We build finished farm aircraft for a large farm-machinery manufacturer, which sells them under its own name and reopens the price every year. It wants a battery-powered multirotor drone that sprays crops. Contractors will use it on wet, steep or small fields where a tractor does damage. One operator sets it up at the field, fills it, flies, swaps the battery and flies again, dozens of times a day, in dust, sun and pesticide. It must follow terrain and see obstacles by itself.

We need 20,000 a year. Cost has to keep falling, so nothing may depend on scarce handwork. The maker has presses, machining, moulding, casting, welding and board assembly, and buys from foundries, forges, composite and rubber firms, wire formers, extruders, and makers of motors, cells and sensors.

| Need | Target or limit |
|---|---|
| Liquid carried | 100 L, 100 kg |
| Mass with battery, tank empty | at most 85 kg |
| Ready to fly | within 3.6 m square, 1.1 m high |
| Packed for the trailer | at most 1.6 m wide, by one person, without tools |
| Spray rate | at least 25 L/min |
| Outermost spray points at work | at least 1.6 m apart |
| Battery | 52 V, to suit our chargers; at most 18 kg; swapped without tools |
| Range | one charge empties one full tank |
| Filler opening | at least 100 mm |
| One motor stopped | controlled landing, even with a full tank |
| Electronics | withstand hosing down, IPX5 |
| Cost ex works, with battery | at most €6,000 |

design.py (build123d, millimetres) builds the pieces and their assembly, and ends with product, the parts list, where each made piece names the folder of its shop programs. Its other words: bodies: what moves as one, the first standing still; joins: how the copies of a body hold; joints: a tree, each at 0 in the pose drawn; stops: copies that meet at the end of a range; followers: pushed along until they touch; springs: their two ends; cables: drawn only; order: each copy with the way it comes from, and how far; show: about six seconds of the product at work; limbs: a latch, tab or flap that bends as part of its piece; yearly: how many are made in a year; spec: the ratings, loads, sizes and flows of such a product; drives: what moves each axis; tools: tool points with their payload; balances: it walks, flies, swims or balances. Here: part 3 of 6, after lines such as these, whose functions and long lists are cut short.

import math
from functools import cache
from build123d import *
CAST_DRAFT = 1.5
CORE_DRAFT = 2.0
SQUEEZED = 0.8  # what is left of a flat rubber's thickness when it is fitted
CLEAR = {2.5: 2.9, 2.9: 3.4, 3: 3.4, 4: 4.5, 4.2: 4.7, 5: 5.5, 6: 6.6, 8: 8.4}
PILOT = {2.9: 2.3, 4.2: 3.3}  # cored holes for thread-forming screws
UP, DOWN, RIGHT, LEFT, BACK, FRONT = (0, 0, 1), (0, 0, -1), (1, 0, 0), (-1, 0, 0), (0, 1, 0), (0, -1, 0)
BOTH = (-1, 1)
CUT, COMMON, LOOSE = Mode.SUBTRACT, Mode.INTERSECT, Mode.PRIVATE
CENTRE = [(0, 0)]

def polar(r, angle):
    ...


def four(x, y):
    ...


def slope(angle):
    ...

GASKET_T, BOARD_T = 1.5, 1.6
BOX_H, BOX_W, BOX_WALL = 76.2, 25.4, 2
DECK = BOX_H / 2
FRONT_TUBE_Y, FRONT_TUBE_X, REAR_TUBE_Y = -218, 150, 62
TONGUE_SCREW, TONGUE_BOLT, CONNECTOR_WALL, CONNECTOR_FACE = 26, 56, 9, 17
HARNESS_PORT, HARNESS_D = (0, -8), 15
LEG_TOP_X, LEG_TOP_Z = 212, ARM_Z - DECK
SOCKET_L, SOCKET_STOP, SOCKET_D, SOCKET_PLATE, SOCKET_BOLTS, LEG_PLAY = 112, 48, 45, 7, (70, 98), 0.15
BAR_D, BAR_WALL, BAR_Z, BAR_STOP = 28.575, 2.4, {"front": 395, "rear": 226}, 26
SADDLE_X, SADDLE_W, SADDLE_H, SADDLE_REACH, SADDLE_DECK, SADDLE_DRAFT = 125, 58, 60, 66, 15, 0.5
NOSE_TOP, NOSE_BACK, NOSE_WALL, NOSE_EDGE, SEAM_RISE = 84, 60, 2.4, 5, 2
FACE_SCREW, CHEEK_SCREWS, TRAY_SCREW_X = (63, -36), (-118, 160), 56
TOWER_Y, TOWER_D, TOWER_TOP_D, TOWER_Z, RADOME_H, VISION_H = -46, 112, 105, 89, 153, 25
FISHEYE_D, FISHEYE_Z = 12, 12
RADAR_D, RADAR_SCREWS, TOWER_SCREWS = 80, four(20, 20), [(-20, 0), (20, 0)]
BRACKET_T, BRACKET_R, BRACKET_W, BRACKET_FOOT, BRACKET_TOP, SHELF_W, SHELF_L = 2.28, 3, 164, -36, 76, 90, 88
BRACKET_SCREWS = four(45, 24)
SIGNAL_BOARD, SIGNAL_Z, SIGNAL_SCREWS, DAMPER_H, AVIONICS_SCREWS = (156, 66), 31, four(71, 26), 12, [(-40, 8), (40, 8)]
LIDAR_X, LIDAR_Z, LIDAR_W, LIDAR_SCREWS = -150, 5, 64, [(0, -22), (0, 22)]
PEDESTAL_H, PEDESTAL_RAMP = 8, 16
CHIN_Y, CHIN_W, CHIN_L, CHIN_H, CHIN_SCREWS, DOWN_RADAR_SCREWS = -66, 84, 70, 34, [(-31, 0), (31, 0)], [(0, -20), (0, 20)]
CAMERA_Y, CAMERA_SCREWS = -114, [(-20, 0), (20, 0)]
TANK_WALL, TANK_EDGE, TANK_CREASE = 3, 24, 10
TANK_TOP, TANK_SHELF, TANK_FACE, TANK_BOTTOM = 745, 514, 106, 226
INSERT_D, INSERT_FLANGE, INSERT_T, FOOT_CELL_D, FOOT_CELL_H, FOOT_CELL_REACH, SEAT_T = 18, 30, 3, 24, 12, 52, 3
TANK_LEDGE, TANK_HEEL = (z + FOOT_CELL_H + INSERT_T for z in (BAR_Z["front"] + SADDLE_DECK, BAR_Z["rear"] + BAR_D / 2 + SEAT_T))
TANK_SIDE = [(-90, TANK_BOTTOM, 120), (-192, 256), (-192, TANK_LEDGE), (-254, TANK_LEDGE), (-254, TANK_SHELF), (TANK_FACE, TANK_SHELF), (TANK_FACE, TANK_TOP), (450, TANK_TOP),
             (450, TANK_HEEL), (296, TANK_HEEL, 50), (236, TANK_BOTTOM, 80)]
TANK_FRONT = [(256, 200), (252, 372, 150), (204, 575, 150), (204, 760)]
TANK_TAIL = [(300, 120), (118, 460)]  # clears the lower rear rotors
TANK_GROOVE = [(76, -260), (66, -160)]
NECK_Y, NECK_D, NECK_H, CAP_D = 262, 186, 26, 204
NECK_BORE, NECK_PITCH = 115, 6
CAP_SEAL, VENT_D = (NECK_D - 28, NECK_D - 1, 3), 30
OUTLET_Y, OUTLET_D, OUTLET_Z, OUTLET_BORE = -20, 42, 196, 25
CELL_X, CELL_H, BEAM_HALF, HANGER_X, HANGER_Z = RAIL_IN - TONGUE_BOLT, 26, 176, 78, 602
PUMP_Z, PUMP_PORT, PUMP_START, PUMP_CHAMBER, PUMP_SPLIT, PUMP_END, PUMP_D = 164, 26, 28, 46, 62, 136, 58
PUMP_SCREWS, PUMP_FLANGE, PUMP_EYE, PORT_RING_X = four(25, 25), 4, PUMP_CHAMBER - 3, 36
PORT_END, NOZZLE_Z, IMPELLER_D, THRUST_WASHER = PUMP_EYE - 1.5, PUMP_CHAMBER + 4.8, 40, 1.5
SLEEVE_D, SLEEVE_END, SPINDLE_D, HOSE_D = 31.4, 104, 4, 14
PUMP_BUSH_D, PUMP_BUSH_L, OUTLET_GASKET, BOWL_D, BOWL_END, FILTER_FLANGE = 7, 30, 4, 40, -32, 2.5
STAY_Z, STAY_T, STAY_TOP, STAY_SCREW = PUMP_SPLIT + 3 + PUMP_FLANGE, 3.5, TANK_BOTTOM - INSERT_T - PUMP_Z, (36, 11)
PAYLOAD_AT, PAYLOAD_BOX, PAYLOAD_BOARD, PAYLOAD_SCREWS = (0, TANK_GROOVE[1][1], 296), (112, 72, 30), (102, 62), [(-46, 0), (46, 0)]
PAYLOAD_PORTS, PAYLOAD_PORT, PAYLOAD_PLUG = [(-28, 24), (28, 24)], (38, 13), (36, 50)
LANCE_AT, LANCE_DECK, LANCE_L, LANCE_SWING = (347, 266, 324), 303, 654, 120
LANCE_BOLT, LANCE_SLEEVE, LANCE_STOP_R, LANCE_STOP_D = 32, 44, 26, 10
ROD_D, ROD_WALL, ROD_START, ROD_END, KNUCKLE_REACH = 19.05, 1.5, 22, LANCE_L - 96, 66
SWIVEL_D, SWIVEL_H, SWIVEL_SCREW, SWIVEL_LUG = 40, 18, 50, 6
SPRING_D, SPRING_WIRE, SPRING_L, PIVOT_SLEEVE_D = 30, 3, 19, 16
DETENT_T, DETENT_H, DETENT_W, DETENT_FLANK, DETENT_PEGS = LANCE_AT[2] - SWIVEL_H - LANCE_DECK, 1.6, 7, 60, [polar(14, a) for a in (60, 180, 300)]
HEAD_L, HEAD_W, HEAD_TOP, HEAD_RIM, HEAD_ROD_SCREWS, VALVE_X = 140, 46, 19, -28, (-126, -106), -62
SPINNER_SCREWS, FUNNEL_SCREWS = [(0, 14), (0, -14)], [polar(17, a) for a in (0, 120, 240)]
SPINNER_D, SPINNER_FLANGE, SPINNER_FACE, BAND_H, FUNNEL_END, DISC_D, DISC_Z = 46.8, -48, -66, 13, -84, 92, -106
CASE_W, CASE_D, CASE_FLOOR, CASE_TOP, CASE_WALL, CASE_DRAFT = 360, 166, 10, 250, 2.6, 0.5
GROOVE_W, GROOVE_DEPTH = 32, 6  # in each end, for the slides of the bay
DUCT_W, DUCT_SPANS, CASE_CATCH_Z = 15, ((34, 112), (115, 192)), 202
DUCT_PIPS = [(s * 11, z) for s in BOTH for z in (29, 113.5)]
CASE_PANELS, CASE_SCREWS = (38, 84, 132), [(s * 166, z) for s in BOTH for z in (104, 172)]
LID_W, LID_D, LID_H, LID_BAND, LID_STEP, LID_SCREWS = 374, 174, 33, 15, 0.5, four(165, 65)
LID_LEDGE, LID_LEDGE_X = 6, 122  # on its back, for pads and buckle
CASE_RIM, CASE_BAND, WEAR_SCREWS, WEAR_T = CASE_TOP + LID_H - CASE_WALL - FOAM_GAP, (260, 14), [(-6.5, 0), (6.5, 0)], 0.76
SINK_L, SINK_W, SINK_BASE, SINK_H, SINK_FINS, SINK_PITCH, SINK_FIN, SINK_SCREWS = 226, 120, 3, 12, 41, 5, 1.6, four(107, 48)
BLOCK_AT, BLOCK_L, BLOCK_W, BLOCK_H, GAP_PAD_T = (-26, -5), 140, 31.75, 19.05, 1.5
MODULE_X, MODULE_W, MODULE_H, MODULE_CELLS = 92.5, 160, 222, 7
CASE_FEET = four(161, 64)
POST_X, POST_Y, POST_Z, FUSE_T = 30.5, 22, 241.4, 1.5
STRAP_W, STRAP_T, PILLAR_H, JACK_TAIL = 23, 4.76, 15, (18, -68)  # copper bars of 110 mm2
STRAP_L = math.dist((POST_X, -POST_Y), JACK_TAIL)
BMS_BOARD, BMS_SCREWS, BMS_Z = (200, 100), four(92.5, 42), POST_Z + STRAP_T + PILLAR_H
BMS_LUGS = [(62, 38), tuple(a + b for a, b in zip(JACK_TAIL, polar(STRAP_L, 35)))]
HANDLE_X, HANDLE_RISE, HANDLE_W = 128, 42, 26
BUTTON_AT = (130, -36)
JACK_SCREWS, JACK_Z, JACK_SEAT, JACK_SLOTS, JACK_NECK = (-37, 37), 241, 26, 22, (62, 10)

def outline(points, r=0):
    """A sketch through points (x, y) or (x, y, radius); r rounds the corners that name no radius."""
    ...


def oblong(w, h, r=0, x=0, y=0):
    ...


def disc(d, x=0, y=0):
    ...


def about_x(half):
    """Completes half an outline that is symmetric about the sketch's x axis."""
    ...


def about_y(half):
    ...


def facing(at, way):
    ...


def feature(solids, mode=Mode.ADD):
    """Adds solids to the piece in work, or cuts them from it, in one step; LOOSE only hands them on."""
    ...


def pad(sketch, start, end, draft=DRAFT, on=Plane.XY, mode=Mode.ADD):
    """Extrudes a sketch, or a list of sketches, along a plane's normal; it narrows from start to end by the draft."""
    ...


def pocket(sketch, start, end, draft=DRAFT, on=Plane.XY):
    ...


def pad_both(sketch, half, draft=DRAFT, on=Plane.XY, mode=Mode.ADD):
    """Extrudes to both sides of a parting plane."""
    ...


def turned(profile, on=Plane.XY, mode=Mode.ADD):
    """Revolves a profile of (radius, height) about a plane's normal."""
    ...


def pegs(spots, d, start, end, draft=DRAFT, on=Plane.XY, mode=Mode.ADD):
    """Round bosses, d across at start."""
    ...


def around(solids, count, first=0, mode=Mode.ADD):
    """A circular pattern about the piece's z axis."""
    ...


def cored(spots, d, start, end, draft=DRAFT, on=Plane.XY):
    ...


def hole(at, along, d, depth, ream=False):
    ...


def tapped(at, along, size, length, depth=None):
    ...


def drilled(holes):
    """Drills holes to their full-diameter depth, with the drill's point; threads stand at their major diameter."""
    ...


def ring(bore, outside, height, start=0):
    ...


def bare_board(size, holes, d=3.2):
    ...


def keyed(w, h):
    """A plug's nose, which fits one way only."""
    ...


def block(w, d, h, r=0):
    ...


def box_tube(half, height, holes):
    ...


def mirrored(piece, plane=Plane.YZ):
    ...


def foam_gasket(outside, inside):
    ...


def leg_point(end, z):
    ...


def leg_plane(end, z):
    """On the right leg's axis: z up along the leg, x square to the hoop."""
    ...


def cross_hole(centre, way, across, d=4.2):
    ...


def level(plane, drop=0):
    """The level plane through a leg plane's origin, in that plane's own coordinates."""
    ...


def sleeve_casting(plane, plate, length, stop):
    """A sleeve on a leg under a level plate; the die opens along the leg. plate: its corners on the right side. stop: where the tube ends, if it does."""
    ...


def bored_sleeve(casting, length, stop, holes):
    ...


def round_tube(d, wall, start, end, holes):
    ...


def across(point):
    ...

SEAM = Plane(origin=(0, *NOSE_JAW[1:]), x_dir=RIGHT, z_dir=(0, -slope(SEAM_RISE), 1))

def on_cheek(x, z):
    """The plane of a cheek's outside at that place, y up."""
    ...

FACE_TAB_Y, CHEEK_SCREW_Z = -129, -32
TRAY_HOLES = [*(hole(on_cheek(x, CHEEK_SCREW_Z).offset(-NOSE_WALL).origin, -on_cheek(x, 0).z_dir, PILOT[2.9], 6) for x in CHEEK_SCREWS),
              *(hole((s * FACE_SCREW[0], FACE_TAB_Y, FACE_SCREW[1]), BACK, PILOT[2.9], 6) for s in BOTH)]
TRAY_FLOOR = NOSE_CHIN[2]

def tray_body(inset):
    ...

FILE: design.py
@cache
def tray_moulding():
    posts = [(s * TRAY_SCREW_X, BOX_W / 2) for s in BOTH]
    tabs = [Pos(s * FACE_SCREW[0], FACE_TAB_Y + 1.9) * oblong(12, 4.4) for s in BOTH]
    walls = [Plane(on_cheek(x, 0).offset(-NOSE_WALL).origin, on_cheek(x, 0).x_dir).location for x in CHEEK_SCREWS]
    tabs += [wall * oblong(12, 4.4, 0, 0, 2.2) for wall in walls]
    with BuildPart() as part:
        add(tray_body(0))
        feature(tray_body(NOSE_WALL), CUT)
        outside = pad(oblong(600, 600), -0.5, -80, 0, SEAM, LOOSE) - tray_body(1)
        feature([solid - outside for solid in (*pad(tabs, TRAY_FLOOR, -27, 0.5, mode=LOOSE), *pegs(posts, 15, TRAY_FLOOR, -DECK, mode=LOOSE))])
        feature([pad(wall * oblong(11, 2.4), TRAY_FLOOR, -30, 0.5, mode=LOOSE).split(SEAM, Keep.BOTTOM) - outside for wall in walls])
        cored(posts, 10.4, TRAY_FLOOR, -DECK - 2.5)
        cored(posts, CLEAR[4.2], -DECK - 2.5, -DECK)
        cored([(s * (FRONT_TUBE_X - TONGUE_SCREW), BOX_W / 2) for s in BOTH], 13.4, -52, TRAY_FLOOR)
        cored([*((x, CHIN_Y + y) for x, y in CHIN_SCREWS), *((x, CAMERA_Y + y) for x, y in CAMERA_SCREWS)], CLEAR[3] + 0.1, TRAY_FLOOR + NOSE_WALL, TRAY_FLOOR)
        cored([(0, CHIN_Y), (0, CAMERA_Y), (70, -20)], 10, TRAY_FLOOR + NOSE_WALL, TRAY_FLOOR)
    return part.part


def make_nose_tray():
    with BuildPart() as part:
        add(tray_moulding())
        drilled(TRAY_HOLES)
    return part.part


BRACKET_WEB_HOLES = [*((*p, CLEAR[4.2]) for p in BRACKET_SCREWS), (*HARNESS_PORT, HARNESS_D)]
BRACKET_SHELF_HOLES = [*((x, TOWER_Y + y, CLEAR[4]) for x, y in RADAR_SCREWS), (0, TOWER_Y, 16)]
BRACKET_TAPS = [tapped((x, -BRACKET_T, SIGNAL_Z + z), BACK, 3, BRACKET_T + 1.5) for x, z in SIGNAL_SCREWS]
BRACKET_SHOULDER = 65


def make_nose_bracket():
    with BuildPart() as part:
        pad(outline([(0, 0), (0, BRACKET_TOP, BRACKET_R + BRACKET_T), (-SHELF_L, BRACKET_TOP), (-SHELF_L, BRACKET_TOP - BRACKET_T), (-BRACKET_T, BRACKET_TOP - BRACKET_T, BRACKET_R), (-BRACKET_T, 0)]),
            -SHELF_W / 2, SHELF_W / 2, 0, Plane.YZ)
        fillet(part.edges().filter_by(Axis.Z).group_by(Axis.Y)[0], 6)
        pad(outline(about_y([(BRACKET_W / 2, BRACKET_FOOT, 4), (BRACKET_W / 2, BRACKET_SHOULDER, 4), (SHELF_W / 2, BRACKET_SHOULDER, 2), (SHELF_W / 2, BRACKET_SHOULDER + 3)])), 0, BRACKET_T, 0, Plane.XZ)
        pocket([disc(d, x, z) for x, z, d in BRACKET_WEB_HOLES], 0, BRACKET_T, 0, Plane.XZ)
        pocket([disc(d, x, y) for x, y, d in BRACKET_SHELF_HOLES], BRACKET_TOP - BRACKET_T, BRACKET_TOP, 0)
        drilled(BRACKET_TAPS)
    return part.part


def make_board_damper():
    with BuildPart() as part:
        turned([(0, -2.2), (1.5, -2.2), (1.5, 0), (4, 0), (4, 3), (3.2, DAMPER_H / 2), (4, DAMPER_H - 3), (4, DAMPER_H), (1.5, DAMPER_H), (1.5, DAMPER_H - 5.5), (0, DAMPER_H - 5.5)])
    return part.part


def make_signal_board():
    return bare_board(SIGNAL_BOARD, [*SIGNAL_SCREWS, *AVIONICS_SCREWS])


def make_avionics_module():
    with BuildPart() as part:
        pad(oblong(96, 36, 4, 0, 8), 0, 16, 0)
        pad([oblong(2, 32, 0, 8 * k - 40, 8) for k in range(11)], 16, 21, 0)
        drilled([tapped((x, y, 0), UP, 3, 7) for x, y in AVIONICS_SCREWS])
    return part.part


RADAR_H = TOWER_Z + RADOME_H - NOSE_WALL - BRACKET_TOP


def make_tower_radar():
    with BuildPart() as part:
        turned([(0, 0), (RADAR_D / 2, 0), (RADAR_D / 2, 28), (0, 28)])
        pad(oblong(70, 30, 4), 28, RADAR_H, 0)
        drilled([*(tapped((x, y, 0), UP, 4, 9) for x, y in RADAR_SCREWS), *(tapped((x, y, RADAR_H), DOWN, 3, 8) for x, y in TOWER_SCREWS)])
    return part.part


def make_radome():
    r, top = TOWER_D / 2, TOWER_TOP_D / 2
    with BuildPart() as part:
        turned([(r, 0), (top, RADOME_H), (top - 2.6, RADOME_H), (top - 2.7, RADOME_H + 2), (top - 4.2, RADOME_H + 2), (top - 4.3, RADOME_H), (7, RADOME_H), (7.1, RADOME_H - NOSE_WALL),
                (top - NOSE_WALL + 0.1, RADOME_H - NOSE_WALL, 1), (r - NOSE_WALL, 0)])
        cored(TOWER_SCREWS, CLEAR[3] + 0.1, RADOME_H - NOSE_WALL, RADOME_H)
    return part.part


FISHEYES = [facing((*polar(TOWER_TOP_D / 2, a), FISHEYE_Z), (*polar(1, a), 0)) for a in range(45, 360, 90)]
VISION_HOLES = [hole(p.origin, -p.z_dir, FISHEYE_D, 4) for p in FISHEYES]


@cache
def vision_cap_moulding():
    r = TOWER_TOP_D / 2
    with BuildPart() as part:
        turned([(r, 0), (r - 0.5, VISION_H - 6, 3), (r - 6, VISION_H, 3), (0, VISION_H), (0, VISION_H - 2.4), (r - 7, VISION_H - 2.4, 1), (r - 2.9, VISION_H - 7, 1), (r - 2.4, 0)])
        around(pad(oblong(6, 2, 0, r + 1.8), VISION_H, 1, mode=LOOSE), 8, 22.5, CUT)
        pegs(TOWER_SCREWS, 11, VISION_H - 2, 0)
        cored(TOWER_SCREWS, 7, VISION_H, 2.4)
        cored(TOWER_SCREWS, CLEAR[3] + 0.1, 2.4, 0)
    return part.part


def make_vision_cap():
    with BuildPart() as part:
        add(vision_cap_moulding())
        drilled(VISION_HOLES)
    return part.part


def make_fisheye_camera():
    with BuildPart() as part:
        turned([(0, -18), (FISHEYE_D / 2 - 1.5, -18), (FISHEYE_D / 2 - 1.5, -4), (FISHEYE_D / 2 - 0.04, -3.5), (FISHEYE_D / 2 - 0.04, 1.5, 2), (0, 1.5)])
    return part.part


def make_lidar_pedestal():
    """Lifts the lidar off the cheek; its front runs out in a ramp."""
    def body(inset):
        solid = pad(oblong(LIDAR_W + PEDESTAL_RAMP + 1 - 2 * inset, LIDAR_W + 1 - 2 * inset, 5 - inset, PEDESTAL_RAMP / 2), 0, PEDESTAL_H - inset, 2, mode=LOOSE)
        return solid.split(facing((LIDAR_W / 2 + 1, 0, PEDESTAL_H), (PEDESTAL_H - 2, 0, PEDESTAL_RAMP)).offset(-inset), Keep.BOTTOM)

    with BuildPart() as part:
        feature(body(0))
        feature(body(2), CUT)
        pegs(LIDAR_SCREWS, 7.5, PEDESTAL_H - 1, 0)
        cored(LIDAR_SCREWS, CLEAR[3] + 0.3, PEDESTAL_H, 0)
        cored(CENTRE, 12, PEDESTAL_H, 0)
    return part.part


def make_lidar():
    with BuildPart() as part:
        pad(oblong(LIDAR_W, LIDAR_W, 5), 0, 17, 2)
        turned([(0, 17), (28, 17), (25, 25), (0, 25)])
        pocket([oblong(12, 12, 3, x, y) for x, y in four(28, 28)], 17, 9, 0)
        drilled([tapped((x, y, 0), UP, 3, 7) for x, y in LIDAR_SCREWS])
    return part.part


def make_lidar_window():
    with BuildPart() as part:
        turned([(0, 0), (22, 0), (22, 24, 21.5), (0, 24)])
    return part.part


def make_chin():
    with BuildPart() as part:
        pad(oblong(CHIN_W, CHIN_L, 9), 0, -CHIN_H, 5)
        pocket(oblong(CHIN_W - 4.8, CHIN_L - 4.8, 6.6), 0, NOSE_WALL - CHIN_H, 5)
        pegs(CHIN_SCREWS, 6.8, 2 - CHIN_H, 0, 0.5)
        cored(CHIN_SCREWS, PILOT[2.9] + 0.1, 0, -13, 0.5)
        cored(CHIN_SCREWS, 3.4, -CHIN_H, -15, 0.5)
        cored(DOWN_RADAR_SCREWS, CLEAR[3] + 0.1, NOSE_WALL - CHIN_H, -CHIN_H)
        cored(CENTRE, 10, NOSE_WALL - CHIN_H, -CHIN_H)
    return part.part


def make_down_radar():
    with BuildPart() as part:
        pad(oblong(78, 72, 8), 0, -15, 8)
        pocket([oblong(9, 5, 1, x, -7) for x in (-21, -7, 7, 21)], 37, 33, 0, Plane.XZ)
        drilled([tapped((x, y, 0), DOWN, 3, 7) for x, y in DOWN_RADAR_SCREWS])
    return part.part


def make_pilot_camera():
    with BuildPart() as part:
        pad(oblong(58, 24, 4), 0, -28, 3)
        turned([(0, 10), (10, 10), (9, 18), (7, 18), (6.5, 16), (0, 16)], Plane(Pos(0, 0, -14) * Plane.XZ.location))
        drilled([tapped((x, y, 0), DOWN, 3, 7) for x, y in CAMERA_SCREWS])
    return part.part


def make_camera_lens():
    with BuildPart() as part:
        turned([(0, 0), (6.4, 0), (6.4, 2.5, 2), (0, 2.5)])
    return part.part


# ---------------------------------------------------------------- tank and pumps


def creases(solid):
    """The sharp edges of a solid: the hollow ones, and the others."""
    hollow, raised = [], []
    for edge in solid.edges():
        faces = [f for f in solid.faces() if any(edge.is_same(e) for e in f.edges())]
        if len(faces) == 2:
            a, b = (f.normal_at(edge @ 0.5) for f in faces)
            if a.dot(b) < 0.9999:
                (hollow if solid.is_inside(edge @ 0.5 + (a - b).normalized() * 0.5) else raised).append(edge)
    return hollow, raised


@cache
def tank_body(inset):
    """The tank's outside, or with an inset the room in it."""
    grown = lambda points, by: Face(outline(points).outer_wire().offset_2d(by, Kind.INTERSECTION)) if by else outline(points)
    with BuildPart() as part:
        pad(grown(TANK_SIDE, -inset), -300, 300, 0, Plane.YZ)
        pad(grown(about_y(TANK_FRONT), -inset), -500, 300, 0, Plane.XZ, COMMON)
        pad(grown(about_y([(300, -300), *TANK_TAIL]), -inset), 100, 800, 0, mode=COMMON)
        pocket(grown(about_y(TANK_GROOVE), inset), 100, 800, 0)
        fillet([e for e in creases(part.part.solid())[1] if e.center().Y > 150 and abs((e % 0.5).Z) > 0.7], 2 * TANK_EDGE - inset)
        fillet(creases(part.part.solid())[0], TANK_CREASE + inset)
        fillet(creases(part.part.solid())[1], TANK_EDGE - inset)
        r, top = NECK_D / 2 - inset, TANK_TOP - inset
        turned([(0, top - 2), (r + 9, top - 2), (r + 9, top), (r, top, 2 + inset), (r, top + NECK_H, 6 - inset), (0, top + NECK_H)], Plane((0, NECK_Y, 0)))
        r, low = OUTLET_D / 2 - inset, TANK_BOTTOM + inset
        turned([(0, low + 2), (r + 14, low + 2), (r + 14, low), (r, low, 8 + inset), (r, OUTLET_Z + inset, 6.5 - inset), (0, OUTLET_Z + inset)], Plane((0, OUTLET_Y, 0)))
    return part.part.solid()


TANK_NUTS = [(x, PAYLOAD_AT[1], PAYLOAD_AT[2] + 43) for x in (-36, 36)]
TANK_HANGS = [(s * HANGER_X, TANK_FACE, HANGER_Z) for s in BOTH]
TANK_FEET = [(s * SADDLE_X, leg_point(end, BAR_Z[end]).Y + reach, z) for end, reach, z in (("front", FOOT_CELL_REACH, TANK_LEDGE), ("rear", 0, TANK_HEEL)) for s in BOTH]
TANK_STAYS = [(x, OUTLET_Y + y, TANK_BOTTOM) for x, y in four(STAY_Z + STAY_SCREW[1], STAY_SCREW[0])]
TANK_HOLES = [hole((0, NECK_Y, TANK_TOP + NECK_H), DOWN, NECK_BORE, 5), hole((0, OUTLET_Y, OUTLET_Z), UP, OUTLET_BORE, 5), *(hole(p, BACK, 7, 5) for p in TANK_NUTS),
              *(hole(p, BACK, INSERT_D, 5) for p in TANK_HANGS), *(hole(p, UP, INSERT_D, 5) for p in TANK_FEET + TANK_STAYS)]


def make_tank():
    with BuildPart() as part:
        add(tank_body(0))
        feature(tank_body(TANK_WALL), CUT)
        drilled(TANK_HOLES)
    return part.part


def make_tank_nut():
    """Closed-end rivet nut, as set."""
    with BuildPart() as part:
        turned([(2.5, 1), (5.5, 1), (5.5, 0), (3.5, 0), (3.5, -15), (0, -15), (0, -13), (2.5, -13)])
    return part.part

def make_tank_insert():
    """Its flange is spin-welded to the wall, which seals it and spreads its load."""
    with BuildPart() as part:
        turned([(3, INSERT_T), (INSERT_FLANGE / 2, INSERT_T), (INSERT_FLANGE / 2, 0), (INSERT_D / 2, 0), (INSERT_D / 2, -14), (0, -14), (0, -11), (3, -11)])
    return part.part


def make_tank_cap():
    r, seal = NECK_D / 2, CAP_SEAL[2] * SQUEEZED
    with BuildPart() as part:
        turned([(r, -20), (r + 3.6, -20), (r + 3, seal + 3, 3), (30, seal + 3), (27, 14, 2), (VENT_D / 2, 14), (VENT_D / 2 + 0.1, 11), (24.8, 11), (27.8, seal), (r, seal)])
        around(pad(oblong(CAP_D / 2 - r - 2, 3.4, 1, (CAP_D / 2 + r + 2) / 2), -20, 2, mode=LOOSE), 16)
    return part.part


def make_cap_seal():
    return ring(*CAP_SEAL)


def make_cap_vent():
    return ring(0, VENT_D + 8, 0.6)


BEAM_Z = LEG_TOP_Z - CELL_H - BOX_W / 2
# the screws' heads pass the near wall and bear on the far one
BEAM_HOLES = [hole(Vector(s * x, 0) + Vector(way) * (wall * BOX_W / 2), Vector(way) * -wall, d, 3)
              for x, way, size in ((CELL_X - 36, UP, 6), (HANGER_X, BACK, 5)) for wall, d in ((1, CLEAR[size]), (-1, 2 * size)) for s in BOTH]


def make_tank_beam():
    return box_tube(BEAM_HALF, BOX_W, BEAM_HOLES)


def make_weighing_sensor():
    with BuildPart() as part:
        pad(outline([(10, 0), (-10, 0), (-10, -2), (-46, -2), (-46, -CELL_H), (-26, -CELL_H), (-26, 2 - CELL_H), (10, 2 - CELL_H)]), -10, 10, 0, Plane.XZ)
        pocket(oblong(22, 14, 6, -18, -CELL_H / 2), -10, 10, 0, Plane.XZ)
        drilled([tapped((0, 0, 0), DOWN, 6, 16), tapped((-36, 0, -CELL_H), UP, 6, 16)])
    return part.part


HANGER_REACH, HANGER_DROP = TANK_FACE - INSERT_T - REAR_TUBE_Y - BOX_W / 2, BEAM_Z - HANGER_Z
HANGER_HOLES = [tapped((0, HANGER_DROP, HANGER_REACH), DOWN, 5, 16)]


@cache
def tank_hanger_casting():
    with BuildPart() as part:
        pad(oblong(22, HANGER_DROP + 22, 6, 0, HANGER_DROP / 2), 0, 5, 2)
        pegs([(0, HANGER_DROP)], 14, 4, HANGER_REACH, CAST_DRAFT)
        pad(oblong(4, 16, 1, 0, HANGER_DROP - 12), 4, 18, CORE_DRAFT)
        cored(CENTRE, CLEAR[6] + 0.4, 5, 0, 3)
        cored([(0, HANGER_DROP)], 4, HANGER_REACH, HANGER_REACH - 16, CORE_DRAFT)
        cored([(0, HANGER_DROP)], 7, 0, 8, 3)
    return part.part


def make_tank_hanger():
    with BuildPart() as part:
        add(tank_hanger_casting())
        drilled(HANGER_HOLES)
    return part.part


OUTLET_SEAT = OUTLET_Z - OUTLET_GASKET * SQUEEZED - PUMP_Z
OUTLET_TOP, FILTER_TOP, FILTER_FOOT = OUTLET_SEAT + 23, OUTLET_SEAT - 3, BOWL_END - FILTER_FLANGE * SQUEEZED


def outlet_cores():
    socket = turned([(0, FILTER_TOP), (11.4, FILTER_TOP), (11.5, OUTLET_SEAT), (OUTLET_D / 2, OUTLET_SEAT), (OUTLET_D / 2, OUTLET_TOP), (0, OUTLET_TOP)], mode=LOOSE)
    bowl = turned([(0, BOWL_END), (16.4, BOWL_END), (15.8, FILTER_TOP), (0, FILTER_TOP)], mode=LOOSE)
    return [socket, bowl, *(pegs(CENTRE, 18.6, s * PORT_END, s * 5, 0.6, Plane.YZ, LOOSE)[0] for s in BOTH)]


def make_outlet():
    """Filter bowl and T-piece. The pumps plug onto its ports over O-rings, and the strainer comes out below."""
    with BuildPart() as part:
        turned([(0, BOWL_END), (BOWL_D / 2, BOWL_END), (BOWL_D / 2, BOWL_END + 14), (19, BOWL_END + 15), (19, OUTLET_SEAT - 4), (OUTLET_D / 2 + 3, OUTLET_SEAT - 3, 1), (OUTLET_D / 2 + 3, OUTLET_TOP), (0, OUTLET_TOP)])
        r = PUMP_PORT / 2 - 0.1
        turned(about_x([(r, PORT_RING_X - 1.4), (r - 1.4, PORT_RING_X - 1.4), (r - 1.4, PORT_RING_X + 1.4), (r, PORT_RING_X + 1.4), (r, PORT_END - 1), (r - 0.6, PORT_END), (0, PORT_END)]), Plane.YZ)
        feature(outlet_cores(), CUT)
    return part.part


def make_outlet_gasket():
    return ring(OUTLET_BORE, OUTLET_D - 1, OUTLET_GASKET)


def make_outlet_filter():
    """Mesh tube, fed from inside; its rubber flange seals the cap."""
    with BuildPart() as part:
        turned([(12, FILTER_FOOT), (19.5, FILTER_FOOT), (19.5, FILTER_FOOT + FILTER_FLANGE), (13, FILTER_FOOT + FILTER_FLANGE), (13, FILTER_TOP), (12, FILTER_TOP)])
    return part.part


def make_filter_cap():
    r = BOWL_D / 2
    with BuildPart() as part:
        turned([(0, -3), (r + 2.7, -3, 2), (r + 3, 14), (r, 14), (r, 0), (0, 0)])
        around(pad(oblong(6, 3, 1, r + 4.5), 14, 0, mode=LOOSE), 8)
    return part.part


def make_pump_bracket():
    """Hangs a pump from the tank's floor by two of its flange screws."""
    (x, z), (u, v) = STAY_SCREW, PUMP_SCREWS[0]
    with BuildPart() as part:
        pad(outline(about_y([(u + 7, v - 7, 3), (x + 8, STAY_TOP - 1)])), 0, STAY_T)
        pad(oblong(2 * x + 18, STAY_T, 0, 0, STAY_TOP - STAY_T / 2), 0, z + 7, 0.5)
        pad([oblong(2.4, STAY_TOP - 34, 0, s * 14, STAY_TOP / 2 + 16) for s in BOTH], 1, z + 3)
        pocket(outline([(x - 3.4, z + 8), (x - 3.2, z - 3.3, 3), (x + 3.2, z - 3.3, 3), (x + 3.4, z + 8)]), -STAY_TOP - 1, STAY_T + 1 - STAY_TOP, 0, Plane.XZ)
        split(bisect_by=Plane.YZ)
        mirror(about=Plane.YZ)
        cored(CENTRE, PUMP_D + 1, STAY_T, 0)
        cored(PUMP_SCREWS[:2], CLEAR[4] + 0.1, STAY_T, 0)
    return part.part


def pump_flange(start, end):
    pad(outline([(*polar(r, 45 * k + a), radius) for k in range(1, 8, 2) for r, a, radius in ((41.5, -8, 4), (41.5, 8, 4), (PUMP_D / 2 + 2.5, 26, 5), (PUMP_D / 2 + 2.5, 64, 5))]), start, end, 2)


PUMP_NOZZLE = Plane(origin=(0, 0, NOZZLE_Z), x_dir=UP, z_dir=RIGHT)


def make_pump_shell():
    with BuildPart() as part:
        turned([(0, PUMP_START), (16, PUMP_START), (16.3, PUMP_EYE), (23.5, PUMP_EYE, 2), (24, PUMP_SPLIT), (0, PUMP_SPLIT)])
        pump_flange(PUMP_SPLIT, PUMP_SPLIT - PUMP_FLANGE)
        pegs(CENTRE, 11.3, 20, 44, 0.6, PUMP_NOZZLE)
        turned([(0, PUMP_START), (PUMP_PORT / 2 + 0.8, PUMP_START), (PUMP_PORT / 2 + 0.15, PUMP_START + 1.5), (PUMP_PORT / 2, PUMP_EYE), (9.4, PUMP_EYE), (9.5, PUMP_CHAMBER), (20.6, PUMP_CHAMBER, 1), (21, PUMP_SPLIT - 1.2),
                (23.7, PUMP_SPLIT - 1.2), (23.75, PUMP_SPLIT), (0, PUMP_SPLIT)], mode=CUT)
        # three spokes in the eye carry the washer that takes the impeller's thrust
        around(pad(oblong(9, 1.8, 0, 5.5), PUMP_EYE, PUMP_CHAMBER, mode=LOOSE), 3, 60)
        pegs(CENTRE, 7.5, PUMP_EYE, PUMP_CHAMBER)
        pegs(CENTRE, SPINDLE_D, PUMP_CHAMBER, PUMP_CHAMBER + 1.2)
        cored(CENTRE, 8, 44, 18, 0.6, PUMP_NOZZLE)
        cored(PUMP_SCREWS, CLEAR[4] + 0.1, PUMP_SPLIT, PUMP_SPLIT - PUMP_FLANGE)
    return part.part


def make_pump_sleeve():
    """Keeps the liquid from the stator and carries the spindle."""
    r = SLEEVE_D / 2
    with BuildPart() as part:
        pump_flange(PUMP_SPLIT, PUMP_SPLIT + 3)
        turned([(0, PUMP_SPLIT - 3), (20.6, PUMP_SPLIT - 3), (20.8, PUMP_SPLIT + 1), (r, PUMP_SPLIT + 1), (r - 0.4, SLEEVE_END, 2), (4.6, SLEEVE_END), (4.4, SLEEVE_END + 12), (0, SLEEVE_END + 12)])
        turned([(0, PUMP_SPLIT - 3), (18.8, PUMP_SPLIT - 3), (18.6, PUMP_SPLIT), (r - 1.5, PUMP_SPLIT), (r - 1.9, SLEEVE_END - 2.5, 0.6), (SPINDLE_D / 2 - 0.02, SLEEVE_END - 2.5),
                (SPINDLE_D / 2 - 0.02, SLEEVE_END + 10), (0, SLEEVE_END + 10)], mode=CUT)
        cored(PUMP_SCREWS, CLEAR[4] + 0.1, PUMP_SPLIT, PUMP_SPLIT + 3)
    return part.part


PUMP_STATOR_Z, PUMP_STATOR_L, PUMP_STATOR_D = 72, 26, 52


def make_pump_cover():
    r, start, seat = PUMP_D / 2, PUMP_SPLIT + 3, PUMP_STATOR_Z + PUMP_STATOR_L
    with BuildPart() as part:
        pump_flange(start, start + PUMP_FLANGE)
        turned([(0, start), (r, start), (r - 0.4, seat + 2.5), (r - 3, seat + 3), (r - 4, PUMP_END, 5), (0, PUMP_END)])
        turned([(0, start), (PUMP_STATOR_D / 2 + 0.35, start), (PUMP_STATOR_D / 2 + 0.05, seat), (r - 5.5, seat), (r - 6.5, PUMP_END - 2.5, 2.5), (3.1, PUMP_END - 2.5), (3, PUMP_END), (0, PUMP_END)], mode=CUT)
        cored(PUMP_SCREWS, CLEAR[4] + 0.1, start, start + PUMP_FLANGE)
    return part.part


def make_pump_stator():
    return ring(SLEEVE_D + 0.2, PUMP_STATOR_D, PUMP_STATOR_L, PUMP_STATOR_Z)


def make_pump_magnet():
    return ring(12.1, 26.6, PUMP_STATOR_L, PUMP_STATOR_Z)


IMPELLER_Z, IMPELLER_END = PUMP_CHAMBER + 9, SLEEVE_END - 4.2


IMPELLER_HOLES = [hole((0, 0, IMPELLER_END), DOWN, PUMP_BUSH_D, PUMP_BUSH_L)]


@cache
def impeller_moulding():
    r, nose = IMPELLER_D / 2, PUMP_CHAMBER + THRUST_WASHER + 0.3
    with BuildPart() as part:
        turned([(0, IMPELLER_Z), (1.9, IMPELLER_Z), (2.1, nose), (4.2, nose), (4.4, IMPELLER_Z), (r, IMPELLER_Z), (r - 0.1, IMPELLER_Z + 2.5), (6.9, IMPELLER_Z + 2.5), (6.7, PUMP_STATOR_Z),
                (6, PUMP_STATOR_Z), (5.75, IMPELLER_END), (PUMP_BUSH_D / 2 - 0.2, IMPELLER_END), (PUMP_BUSH_D / 2 - 0.6, IMPELLER_Z + 3), (0, IMPELLER_Z + 3)])
        around(pad(oblong(r - 7.4, 1.8, 0, r / 2 + 3.3), IMPELLER_Z, PUMP_CHAMBER + 0.7, mode=LOOSE), 6, 30)
    return part.part


def make_impeller():
    with BuildPart() as part:
        add(impeller_moulding())
        drilled(IMPELLER_HOLES)
    return part.part


def make_pump_spindle():
    with BuildPart() as part:
        pad(disc(SPINDLE_D), 0, 50, 0)
    return part.part


def make_ceramic_washer():
    return ring(SPINDLE_D + 0.1, 11, THRUST_WASHER)


def make_pump_bush():
    return ring(SPINDLE_D + 0.05, PUMP_BUSH_D + 0.04, PUMP_BUSH_L, IMPELLER_END - PUMP_BUSH_L)


def make_port_ring():
    with BuildPart() as part:
        Torus(12.25, 1)
    return part.part


# a clip is drawn with the hose's wall in it
def make_hose_clip():
    return ring(11, HOSE_D + 1, 7)


def make_small_hose_clip():
    return ring(9, HOSE_D - 1, 5)


def make_pump_seal():
    with BuildPart() as part:
        Torus(22.75, 0.75)
    return part.part


PAYLOAD_EARS = [(x, z - PAYLOAD_AT[2]) for x, _, z in TANK_NUTS]
METER_SCREWS = [(-18, 0), (18, 0)]


def make_payload_box():
    """Open toward the tank; the flow meter sits on its face."""
    w, h, deep = PAYLOAD_BOX
    with BuildPart() as part:
        pad(oblong(w, h, 7), 0, deep)
        pad([oblong(16, 20, 5, x, y - 2) for x, y in PAYLOAD_EARS], 0, 3)
        pocket(oblong(w - 5, h - 5, 4.5), 0, deep - 2.5)
        pegs(PAYLOAD_SCREWS, 6.6, deep - 2, 8, 0.6)
        cored(PAYLOAD_SCREWS, PILOT[2.9] + 0.1, 8, deep - 3, 0.5)
        cored(PAYLOAD_EARS, CLEAR[5] + 0.1, 0, 3)
        cored(METER_SCREWS, CLEAR[3] + 0.1, deep - 2.5, deep)
        pocket([oblong(PAYLOAD_PORT[0] + 0.3, PAYLOAD_PORT[1] + 0.3, 3, *p) for p in PAYLOAD_PORTS], deep - 2.5, deep)
    return part.part


def make_payload_board():
    return bare_board(PAYLOAD_BOARD, PAYLOAD_SCREWS)


def make_payload_socket():
    with BuildPart() as part:
        pad(oblong(*PAYLOAD_PORT, 3), 8, PAYLOAD_PLUG[0], 0)
        pocket(keyed(34, 10), PAYLOAD_PLUG[0], PAYLOAD_PLUG[0] - 9, 0)
    return part.part


def make_payload_plug():
    with BuildPart() as part:
        pad(oblong(*PAYLOAD_PORT, 3), *PAYLOAD_PLUG, 0)
        pad(keyed(34, 10), PAYLOAD_PLUG[0], PAYLOAD_PLUG[0] - 9, 0)
    return part.part


def make_flow_meter():
    """Two channels with check valves: in from below, out to the sides."""
    with BuildPart() as part:
        pad(oblong(46, 50, 5, 0, -8), 0, 26, 2)
        pad([disc(11, x, 13) for x in (-12, 12)], 30, 50, 0, Plane.XZ)
        pad([disc(19, x, 13) for x in (-12, 12)], 30, 40, 0, Plane.XZ)
        pad(disc(11, -3, 16), -38, 38, 0, Plane.YZ)
        drilled([tapped((x, y, 0), UP, 3, 7) for x, y in METER_SCREWS])
    return part.part


def make_level_gauge():
    """Ultrasonic; it reads through the tank's floor"""
    return ring(0, 34, 12)


# ---------------------------------------------------------------- lances

LANCE_PLANE = leg_plane("rear", LANCE_DECK)
STOP_ANGLE = math.degrees(math.asin((LANCE_STOP_D / 2 + SWIVEL_LUG / 2 - 0.1) / LANCE_STOP_R))
LANCE_STOPS = [tuple(a + b for a, b in zip(LANCE_AT, polar(LANCE_STOP_R, angle))) for angle in (90 - STOP_ANGLE, 90 + LANCE_SWING + STOP_ANGLE)]
LANCE_BRACKET_HOLES = [*(tapped(LANCE_PLANE.to_local_coords(Vector(x, y, LANCE_DECK)), -level(LANCE_PLANE).z_dir, 5, 14, 15.5) for x, y in LANCE_STOPS),
                       *(hole(LANCE_PLANE.to_local_coords(Vector(LANCE_AT[0] + y, LANCE_AT[1] - x, LANCE_DECK)), -level(LANCE_PLANE).z_dir, 4.2, SOCKET_PLATE + 1) for x, y in DETENT_PEGS),
                       hole(LANCE_PLANE.to_local_coords(Vector(*LANCE_AT[:2], LANCE_DECK)), -level(LANCE_PLANE).z_dir, 6.2, SOCKET_PLATE + 1), cross_hole((0, 0, -LANCE_BOLT), LEFT, SOCKET_D)]


@cache
def lance_bracket_casting():
    return sleeve_casting(LANCE_PLANE, [(264, 252, 20), (328, 234, 30), (376, 238, 16), (376, 295, 16), (270, 322, 22)], LANCE_SLEEVE, 0)


@cache
def make_lance_bracket_right():
    return bored_sleeve(lance_bracket_casting(), LANCE_SLEEVE, -20, LANCE_BRACKET_HOLES)


def make_lance_bracket_left():
    return mirrored(make_lance_bracket_right())


def swivel_core():
    return pegs(CENTRE, ROD_D + 0.1 + 2 * (KNUCKLE_REACH - ROD_START) * slope(0.5), KNUCKLE_REACH, 14, 0.5, Plane.YZ, LOOSE)[0] - pad(disc(SWIVEL_D - 3.6), -SWIVEL_H, SWIVEL_H, 0, mode=LOOSE)


def detent_tooth(high, play=0):
    """A radial ridge with two ramps, standing on z = 0."""
    half = lambda z: DETENT_W / 2 + play - z / slope(DETENT_FLANK)
    return pad(outline(about_y([(half(-0.5), -0.5), (half(high), high)])), 13, SWIVEL_D / 2 + 1, 0, Plane.YZ, LOOSE)


def make_detent_ring():
    """Pegged to the bracket. Its three teeth hold the lance stowed or spread with 8 N m; 12 N on the spray head lift it over them."""
    r = SWIVEL_D / 2
    with BuildPart() as part:
        turned([(PIVOT_SLEEVE_D / 2 + 0.3, -DETENT_T), (r, -DETENT_T), (r - 0.1, 0), (PIVOT_SLEEVE_D / 2 + 0.4, 0)])
        around(detent_tooth(DETENT_H) & turned([(r - 4.2, -1), (r - 0.3, -1), (r - 0.4, 2), (r - 4.1, 2)], mode=LOOSE), 360 // LANCE_SWING)
        pegs(DETENT_PEGS, 4, -DETENT_T, -DETENT_T - 4)
    return part.part


def make_lance_swivel():
    """A spring presses its three notches on the detent ring; its lug runs between two stops."""
    with BuildPart() as part:
        pad_both(disc(SWIVEL_D), SWIVEL_H, 0.6)
        pad(disc(ROD_D + 7), 12, KNUCKLE_REACH, 0, Plane.YZ)
        pad_both(oblong(13, SWIVEL_LUG, 1, 2 - LANCE_STOP_R), SWIVEL_H, 0.6)
        pad_both(disc(10, SWIVEL_SCREW), 14)
        feature(swivel_core(), CUT)
        around(Pos(0, 0, -SWIVEL_H) * detent_tooth(DETENT_H + 0.3, 0.02), 360 // LANCE_SWING, mode=CUT)
        for side in BOTH:
            turned([(11.3, side * SWIVEL_H), (11.6, 0.5 + side * 1.5), (16, 0.5 + side * 1.5), (16.3, side * SWIVEL_H)], mode=CUT)
            cored(CENTRE, PIVOT_SLEEVE_D + 0.55, side * SWIVEL_H, 0, 0.55)
            cored([(SWIVEL_SCREW, 0)], CLEAR[4], side * 14, side * 8)
    return part.part


ROD_HOLES = [cross_hole((SWIVEL_SCREW, 0, 0), DOWN, ROD_D), *(hole((LANCE_L + x, 0, ROD_D / 2), DOWN, PILOT[4.2], 3) for x in HEAD_ROD_SCREWS)]


def make_lance_rod():
    return round_tube(ROD_D, ROD_WALL, ROD_START, ROD_END, ROD_HOLES)


def make_lance_spring():
    return ring(SPRING_D - 2 * SPRING_WIRE, SPRING_D, SPRING_L)


def make_lance_stop():
    return ring(5.3, LANCE_STOP_D, 10)


def make_pivot_sleeve():
    return ring(6.2, PIVOT_SLEEVE_D, DETENT_T + SWIVEL_H + 2 + SPRING_L)


def head_plan(t):
    return outline(about_x([(-HEAD_L + t, 17 - t, 8 - t), (-80, HEAD_W / 2 - t, 30), (27 - t, 27 - t, 25 - t)]))


def head_core():
    return pegs(CENTRE, ROD_D + 0.5, -HEAD_L - 1, 4.4 - HEAD_L, on=Plane.YZ, mode=LOOSE)[0]


def make_lance_head():
    """Open below; it covers the rod's end and the valve, and carries the atomizer."""
    rod_screws = [(x, 0) for x in HEAD_ROD_SCREWS]
    with BuildPart() as part:
        pad(head_plan(0), HEAD_RIM, HEAD_TOP, 2)
        fillet(part.edges().group_by(Axis.Z)[-1], 5)
        room = pad(head_plan(2.5), HEAD_RIM, HEAD_TOP - 2.5, 2, mode=LOOSE)
        feature(room.fillet(2.5, room.edges().group_by(Axis.Z)[-1]), CUT)
        pegs(rod_screws, 13, HEAD_TOP - 2, ROD_D / 2)
        cored(rod_screws, 8.8, HEAD_TOP, ROD_D / 2 + 3)
        cored(rod_screws, CLEAR[4.2], ROD_D / 2 + 3, ROD_D / 2)
        cored([*SPINNER_SCREWS, (VALVE_X - 8, 0), (VALVE_X + 8, 0)], CLEAR[3] + 0.1, HEAD_TOP, HEAD_TOP - 2.5)
        feature(head_core(), CUT)
    return part.part


def make_spray_valve():
    with BuildPart() as part:
        pad(oblong(30, 28, 4), 0, -46, 0)
        pad(disc(20, 0, -54), -16, 16, 0, Plane.YZ)
        pad(disc(11, 0, -54), -30, 0, 0, Plane.YZ)
        pad(disc(9), -60, -71, 0)
        drilled([tapped((x, 0, 0), DOWN, 3, 7) for x in (-8, 8)])
    return part.part


def make_atomizer_motor():
    top = HEAD_TOP - 2.5
    with BuildPart() as part:
        turned([(0, top), (19, top), (20, HEAD_RIM - 0.3), (30, HEAD_RIM - 0.3, 3), (33, SPINNER_FLANGE), (SPINNER_D / 2, SPINNER_FLANGE), (SPINNER_D / 2, SPINNER_FACE), (4.05, SPINNER_FACE),
                (4.05, -50), (14.2, -50), (14.2, -9.9), (0, -9.9)])
        drilled([*(tapped((x, y, top), DOWN, 3, 7) for x, y in SPINNER_SCREWS), *(tapped((x, y, SPINNER_FACE), UP, 2.5, 6) for x, y in FUNNEL_SCREWS)])
    return part.part


DISC_SEAT = DISC_Z + 12


def make_atomizer_rotor():
    with BuildPart() as part:
        turned([(0, -10), (14, -10), (14, -49.9), (4, -49.9), (4, DISC_SEAT), (3, DISC_SEAT), (3, DISC_Z - 2), (2.5, DISC_Z - 2), (2.5, DISC_Z - 12), (0, DISC_Z - 12)])
        pocket(oblong(2, 6, 0, 3.5), DISC_Z - 3, DISC_SEAT, 0)
    return part.part


def make_atomizer_band():
    with BuildPart() as part:
        turned([(SPINNER_D / 2 + 0.15, 0), (31.6, 0, 1), (32, -BAND_H), (29.4, -BAND_H), (29.1, -2.4), (SPINNER_D / 2 + 0.2, -2.4)])
    return part.part


FUNNEL_INLET = Plane(origin=(0, 0, SPINNER_FACE - 8), x_dir=UP, z_dir=LEFT)
FUNNEL_RIM = SPINNER_FLANGE - BAND_H


def make_funnel():
    """Leads the liquid down round the shaft, between the discs."""
    with BuildPart() as part:
        turned([(0, FUNNEL_RIM), (31, FUNNEL_RIM), (29.6, FUNNEL_END, 3), (13.8, FUNNEL_END), (13.6, FUNNEL_END - 8), (0, FUNNEL_END - 8)])
        pegs(CENTRE, 9.1, 27, 40, 0.6, FUNNEL_INLET)
        turned([(0, FUNNEL_RIM), (28.5, FUNNEL_RIM), (27.2, FUNNEL_END + 2.5, 1), (12, FUNNEL_END + 2.2), (11.8, FUNNEL_END - 8), (0, FUNNEL_END - 8)], mode=CUT)
        pegs(FUNNEL_SCREWS, 9.4, FUNNEL_END + 1, SPINNER_FACE)
        cored(FUNNEL_SCREWS, 5.6, FUNNEL_END, SPINNER_FACE - 2)
        cored(FUNNEL_SCREWS, CLEAR[2.5], SPINNER_FACE - 2, SPINNER_FACE)
        cored(CENTRE, 6.2, 40, 26, 0.6, FUNNEL_INLET)
    return part.part


DISC_PEGS = [polar(36, a) for a in (30, 150, 270)]


def make_lower_disc():
    with BuildPart() as part:
        turned([(0, -2.5), (DISC_D / 2 - 3.2, -2.5), (DISC_D / 2 - 3, 0), (6.2, 0, 1), (5.8, 12), (0, 12)])
        around(pad(oblong(24, 1.4, 0, 30), 0, 1.8, 3, mode=LOOSE), 18)
        pegs(DISC_PEGS, 6.4, 0, 2)
        pocket((disc(6.3) - oblong(2, 8, 0, 3.65)).face(), 12, -2.5, 0.55)
        cored(DISC_PEGS, CLEAR[2.9], -2.5, 2)
    return part.part


def make_upper_disc():
    r = DISC_D / 2
    with BuildPart() as part:
        turned([(r, 2), (r - 0.1, 5), (32, 20), (15.2, 20), (15.3, 17.6), (31, 17.6), (r - 2.5, 4), (r - 2.4, 2)])
        feature([peg & turned([(0, 2), (r - 1, 2), (r - 1, 4.6), (31.5, 19), (0, 19)], mode=LOOSE) for peg in pegs(DISC_PEGS, 6.8, 19, 2, mode=LOOSE)])
        cored(DISC_PEGS, PILOT[2.9], 2, 11, 0.5)
    return part.part


# ---------------------------------------------------------------- battery


def case_face(z):
    """How far the case's broad face stands from the middle."""
    return CASE_D / 2 - (CASE_TOP - z) * slope(CASE_DRAFT)


def case_end(z):
    return case_face(z) + (CASE_W - CASE_D) / 2


CASE_FRONT = Plane(origin=(0, -case_face(0), 0), x_dir=RIGHT, z_dir=(0, -1, -slope(CASE_DRAFT)))


def case_cores():
    """What the front slide forms: its half of the air duct, and the screw holes."""
    ducts = pad([oblong(DUCT_W, b - a, 2, 0, (a + b) / 2) for a, b in DUCT_SPANS], CASE_D / 2, 0, CASE_DRAFT, Plane.XZ, LOOSE)
    return [*ducts, *pegs(CASE_SCREWS, CLEAR[3] + 0.2, 0.5, -CASE_WALL, 2, CASE_FRONT, LOOSE)]


def jack_core():
    return pad(oblong(JACK_NECK[0] + 0.6, JACK_NECK[1] + 0.6, 2, 0, POST_Z - 4), 0.5, -CASE_WALL, 2, CASE_FRONT, LOOSE)


WEAR_PLATE = [(*p, 4.8) for p in four(12.5, 5)]
WEAR_SEAT = Plane(CASE_FRONT.location * Pos(0, CASE_CATCH_Z, -0.8))
JACK_HOLES = [*(hole((x, -CASE_D / 2, JACK_Z), BACK, CLEAR[4], 4) for x in JACK_SCREWS), *(hole(WEAR_SEAT.from_local_coords(p), -WEAR_SEAT.z_dir, PILOT[2.9], 6.5) for p in WEAR_SCREWS)]


def case_grooves(by):
    return pad([oblong(2 * (GROOVE_DEPTH + by) + 20, GROOVE_W + 2 * by, 0.6 + by + 2.4, s * (case_end(CASE_FLOOR) + 10)) for s in BOTH], CASE_FLOOR, CASE_RIM, CASE_DRAFT, mode=LOOSE)


@cache
def battery_case_moulding():
    """Its wall rises inside the lid's skirt, up to the gasket under the roof."""
    w, d = 2 * case_end(CASE_RIM), 2 * case_face(CASE_RIM)
    with BuildPart() as part:
        pad(oblong(w, d, 8), CASE_RIM, CASE_FLOOR, CASE_DRAFT)
        room = pad(oblong(w - 2 * CASE_WALL, d - 2 * CASE_WALL, 8 - CASE_WALL), CASE_RIM, CASE_FLOOR + CASE_WALL, CASE_DRAFT, mode=LOOSE)
        feature(room - pad(oblong(DUCT_W + 7, 200), 0, DUCT_SPANS[1][1] + 2.5, CASE_DRAFT, mode=LOOSE) - case_grooves(CASE_WALL), CUT)
        feature(case_grooves(0), CUT)
        pad([oblong(5, 8, 1, x, 5.5 - case_face(CASE_CATCH_Z)) for x, _ in WEAR_SCREWS], DUCT_SPANS[1][1] + 1, CASE_CATCH_Z + 3)
        around(pad(oblong(*CASE_BAND, 1, 0, CASE_FLOOR + CASE_BAND[1] / 2 + 0.5), -0.1, 0.8, 10, CASE_FRONT, LOOSE), 2)
        around(pegs(DUCT_PIPS, 4, -0.1, 0.6, 30, CASE_FRONT, LOOSE), 2)
        feature(jack_core(), CUT)
        panels = pad([oblong(36, 200, 4, s * x, 130) for x in CASE_PANELS for s in BOTH], 0.1, -0.6, 70, CASE_FRONT, LOOSE)
        catch = pad(oblong(26, 11, 5, 0, CASE_CATCH_Z), 0.1, -0.8, 10, CASE_FRONT, LOOSE)
        around([*case_cores(), *panels, catch], 2, mode=CUT)
        cored(CASE_FEET, CLEAR[4] + 0.1, CASE_FLOOR + CASE_WALL, CASE_FLOOR)
        pocket(oblong(DUCT_W, CASE_D - 10, 2), CASE_FLOOR, DUCT_SPANS[0][0] - 2.5)
    return part.part


def make_battery_case():
    with BuildPart() as part:
        add(battery_case_moulding())
        drilled(JACK_HOLES)
    return part.part


def make_wear_plate():
    with BuildPart() as part:
        pad(outline(WEAR_PLATE), 0, WEAR_T, 0)
        pocket([disc(CLEAR[2.9], *p) for p in WEAR_SCREWS], 0, WEAR_T, 0)
    return part.part


BATTERY_GASKET = [(*p, 8) for p in four(case_end(CASE_RIM) + 0.5, case_face(CASE_RIM) + 0.5)], [(*p, 3) for p in four(case_end(CASE_RIM) - GROOVE_DEPTH - 3.4, case_face(CASE_RIM) - 5)]


def make_battery_gasket():
    return foam_gasket(*BATTERY_GASKET)


MODULE_D = 2 * (case_face(CASE_FLOOR) - CASE_WALL) - 0.4
MODULE_Z = CASE_FLOOR + CASE_WALL
MODULE_POSTS = [(POST_X - MODULE_X, s * POST_Y) for s in BOTH]
MODULE_HOLES = [*(tapped((*p, POST_Z), DOWN, 8, 16) for p in MODULE_POSTS),
                *(tapped((CASE_FEET[0][0] - MODULE_X, s * CASE_FEET[0][1], MODULE_Z), UP, 4, 9) for s in BOTH), *(tapped((0, s * BMS_SCREWS[0][1], BMS_Z), DOWN, 3, 8) for s in BOTH),
                *(tapped((x - MODULE_X, s * (case_face(z) - CASE_WALL - 0.1), z), (0, -s, 0), 3, 7) for x, z in CASE_SCREWS[2:] for s in BOTH)]


def make_cell_module():
    """Seven pouch cells between two end frames, with a terminal post for plus and for minus."""
    step = MODULE_D / MODULE_CELLS
    with BuildPart() as part:
        pad([oblong(MODULE_W - 20, step - 1.5, 0, 0, step * (k - 3)) for k in range(MODULE_CELLS)], MODULE_Z + 2, MODULE_Z + MODULE_H - 6, 0)
        pad([oblong(18, MODULE_D, 3, s * (MODULE_W / 2 - 9)) for s in BOTH], MODULE_Z, MODULE_Z + MODULE_H - 4, 0)
        pad([oblong(36, step + 8, 0, 36 * (-1) ** k, step * (k - 2.5)) for k in range(MODULE_CELLS - 1)], MODULE_Z + MODULE_H - 6, MODULE_Z + MODULE_H, 0)
        pad([disc(7, 0, s * BMS_SCREWS[0][1]) for s in BOTH], MODULE_Z + MODULE_H - 6, BMS_Z, 0)
        pad([disc(15, *p) for p in MODULE_POSTS], MODULE_Z + MODULE_H - 20, POST_Z, 0)
        for x, z in CASE_SCREWS[2:]:
            pad(disc(7, x - MODULE_X, z), CASE_WALL + 0.1 - case_face(z), case_face(z) - CASE_WALL - 0.1, 0, Plane.XZ)
        pocket(oblong(8, GROOVE_W + 8, 0, MODULE_W / 2), MODULE_Z, MODULE_Z + MODULE_H, 0)
        drilled(MODULE_HOLES)
    return part.part


def make_battery_fuse():
    """Links the two modules."""
    with BuildPart() as part:
        pad(oblong(2 * POST_X + 20, 20, 4), 0, FUSE_T, 0)
        pad(oblong(32, 22, 2), -4, FUSE_T + 4, 0)
        pocket([disc(CLEAR[8], s * POST_X) for s in BOTH], 0, FUSE_T, 0)
    return part.part


def strap_outline(path):
    """The corners of a copper bar along a path, with round ends."""
    spots, r = [Vector(p) for p in path], STRAP_W / 2
    ways = [(b - a).normalized() for a, b in zip(spots, spots[1:])]
    spots = [spots[0] - ways[0] * r, *spots[1:-1], spots[-1] + ways[-1] * r]
    mitres = [Vector(UP).cross(a + b) * (r / (1 + a.dot(b))) for a, b in zip([ways[0], *ways], [*ways, ways[-1]])]
    return [(*tuple(p + mitre * s)[:2], r - 1) for s in BOTH for p, mitre in list(zip(spots, mitres))[::-s]]


SOCKET_BAR, CELL_BAR = [(0, 0), (STRAP_L, 0)], [(-POST_X, -POST_Y), (-BMS_LUGS[0][0], -4), across(BMS_LUGS[0])]


def strap(path):
    with BuildPart() as part:
        pad(outline(strap_outline(path)), 0, STRAP_T, 0)
        pocket([disc(CLEAR[8], *p) for p in (path[0], path[-1])], 0, STRAP_T, 0)
    return part.part


def make_socket_bar():
    return strap(SOCKET_BAR)


def make_cell_bar():
    return strap(CELL_BAR)


def make_bar_stud():
    with BuildPart() as part:
        turned([(0, -2), (6.5, -2), (6.5, 0), (CLEAR[8] / 2 + 0.02, 0), (CLEAR[8] / 2 + 0.02, 4), (4, 4.5), (4, 35), (0, 35)])
    return part.part


def make_copper_pillar():
    return ring(CLEAR[8], 16, PILLAR_H)


def make_battery_board():
    with BuildPart() as part:
        add(bare_board(BMS_BOARD, BMS_SCREWS))
        pocket([disc(CLEAR[8], *p) for p in BMS_LUGS], 0, BOARD_T, 0)
    return part.part


MODULE_TOP = MODULE_Z + MODULE_H - 4
MODULE_HOLES += [tapped((LID_SCREWS[0][0] - MODULE_X, s * LID_SCREWS[0][1], MODULE_TOP), DOWN, 4, 12) for s in BOTH]


def lid_plan(t):
    w, d = LID_W / 2 - t, LID_D / 2 - t
    return outline(about_y([(w, -d, 10 - t), (w, d, 10 - t), (LID_LEDGE_X + LID_LEDGE - 0.4 * t, d, 2 + t), (LID_LEDGE_X - 0.4 * t, d + LID_LEDGE, 5 - t)]))


def make_battery_lid():
    handle = [(s * HANDLE_X, 0) for s in BOTH]
    with BuildPart() as part:
        pad(lid_plan(0), 0, LID_BAND)
        pad(lid_plan(LID_STEP), 0, LID_H)
        pocket(lid_plan(CASE_WALL), 0, LID_H - CASE_WALL)
        pad([oblong(4.4, 2.2, 0, *p) for p in four(case_end(CASE_RIM) + 2.8, 30)], LID_H - 2, LID_BAND, 0.5)
        pegs(LID_SCREWS, 10, LID_H - 2, MODULE_TOP - CASE_TOP, 0.5)
        pegs(handle, 8.6, LID_H - 2, LID_H - 15)
        pegs(SINK_SCREWS, 6.6, LID_H - 2, LID_H - 10)
        cored(LID_SCREWS, CLEAR[4] + 0.8, LID_H, MODULE_TOP - CASE_TOP, 0.5)
        cored(handle, PILOT[4.2] + 0.1, LID_H, LID_H - 13, 0.5)
        cored(SINK_SCREWS, PILOT[2.9] + 0.1, LID_H, LID_H - 8, 0.5)
        cored([BUTTON_AT], 5, LID_H - CASE_WALL, LID_H)
        pocket(oblong(BLOCK_L + 2, BLOCK_W + 2, 1.5, *BLOCK_AT), LID_H - CASE_WALL, LID_H)
    return part.part


SINK_PROFILE = [(SINK_L / 2, SINK_BASE), (SINK_L / 2, 0), (-SINK_L / 2, 0), (-SINK_L / 2, SINK_BASE),
                *((SINK_PITCH * (k - SINK_FINS // 2) + s * SINK_FIN / 2, z) for k in range(SINK_FINS) for s in BOTH for z in (SINK_BASE, SINK_H)[::-s])]
SINK_HOLES = [hole((*p, SINK_BASE), DOWN, CLEAR[2.9], SINK_BASE + 1) for p in SINK_SCREWS]


def make_heat_sink():
    """Takes the switch's 80 W from the board's back, by gap pad and heat block, into the downwash: about 0.5 K/W in all."""
    with BuildPart() as part:
        pad(outline(SINK_PROFILE), -SINK_W / 2, SINK_W / 2, 0, Plane.XZ)
        drilled(SINK_HOLES)
    return part.part


def make_heat_block():
    return block(BLOCK_L, BLOCK_W, BLOCK_H)


def make_gap_pad():
    return block(BLOCK_L, BLOCK_W, GAP_PAD_T)


def make_battery_button():
    return block(16, 20, 1, 3)
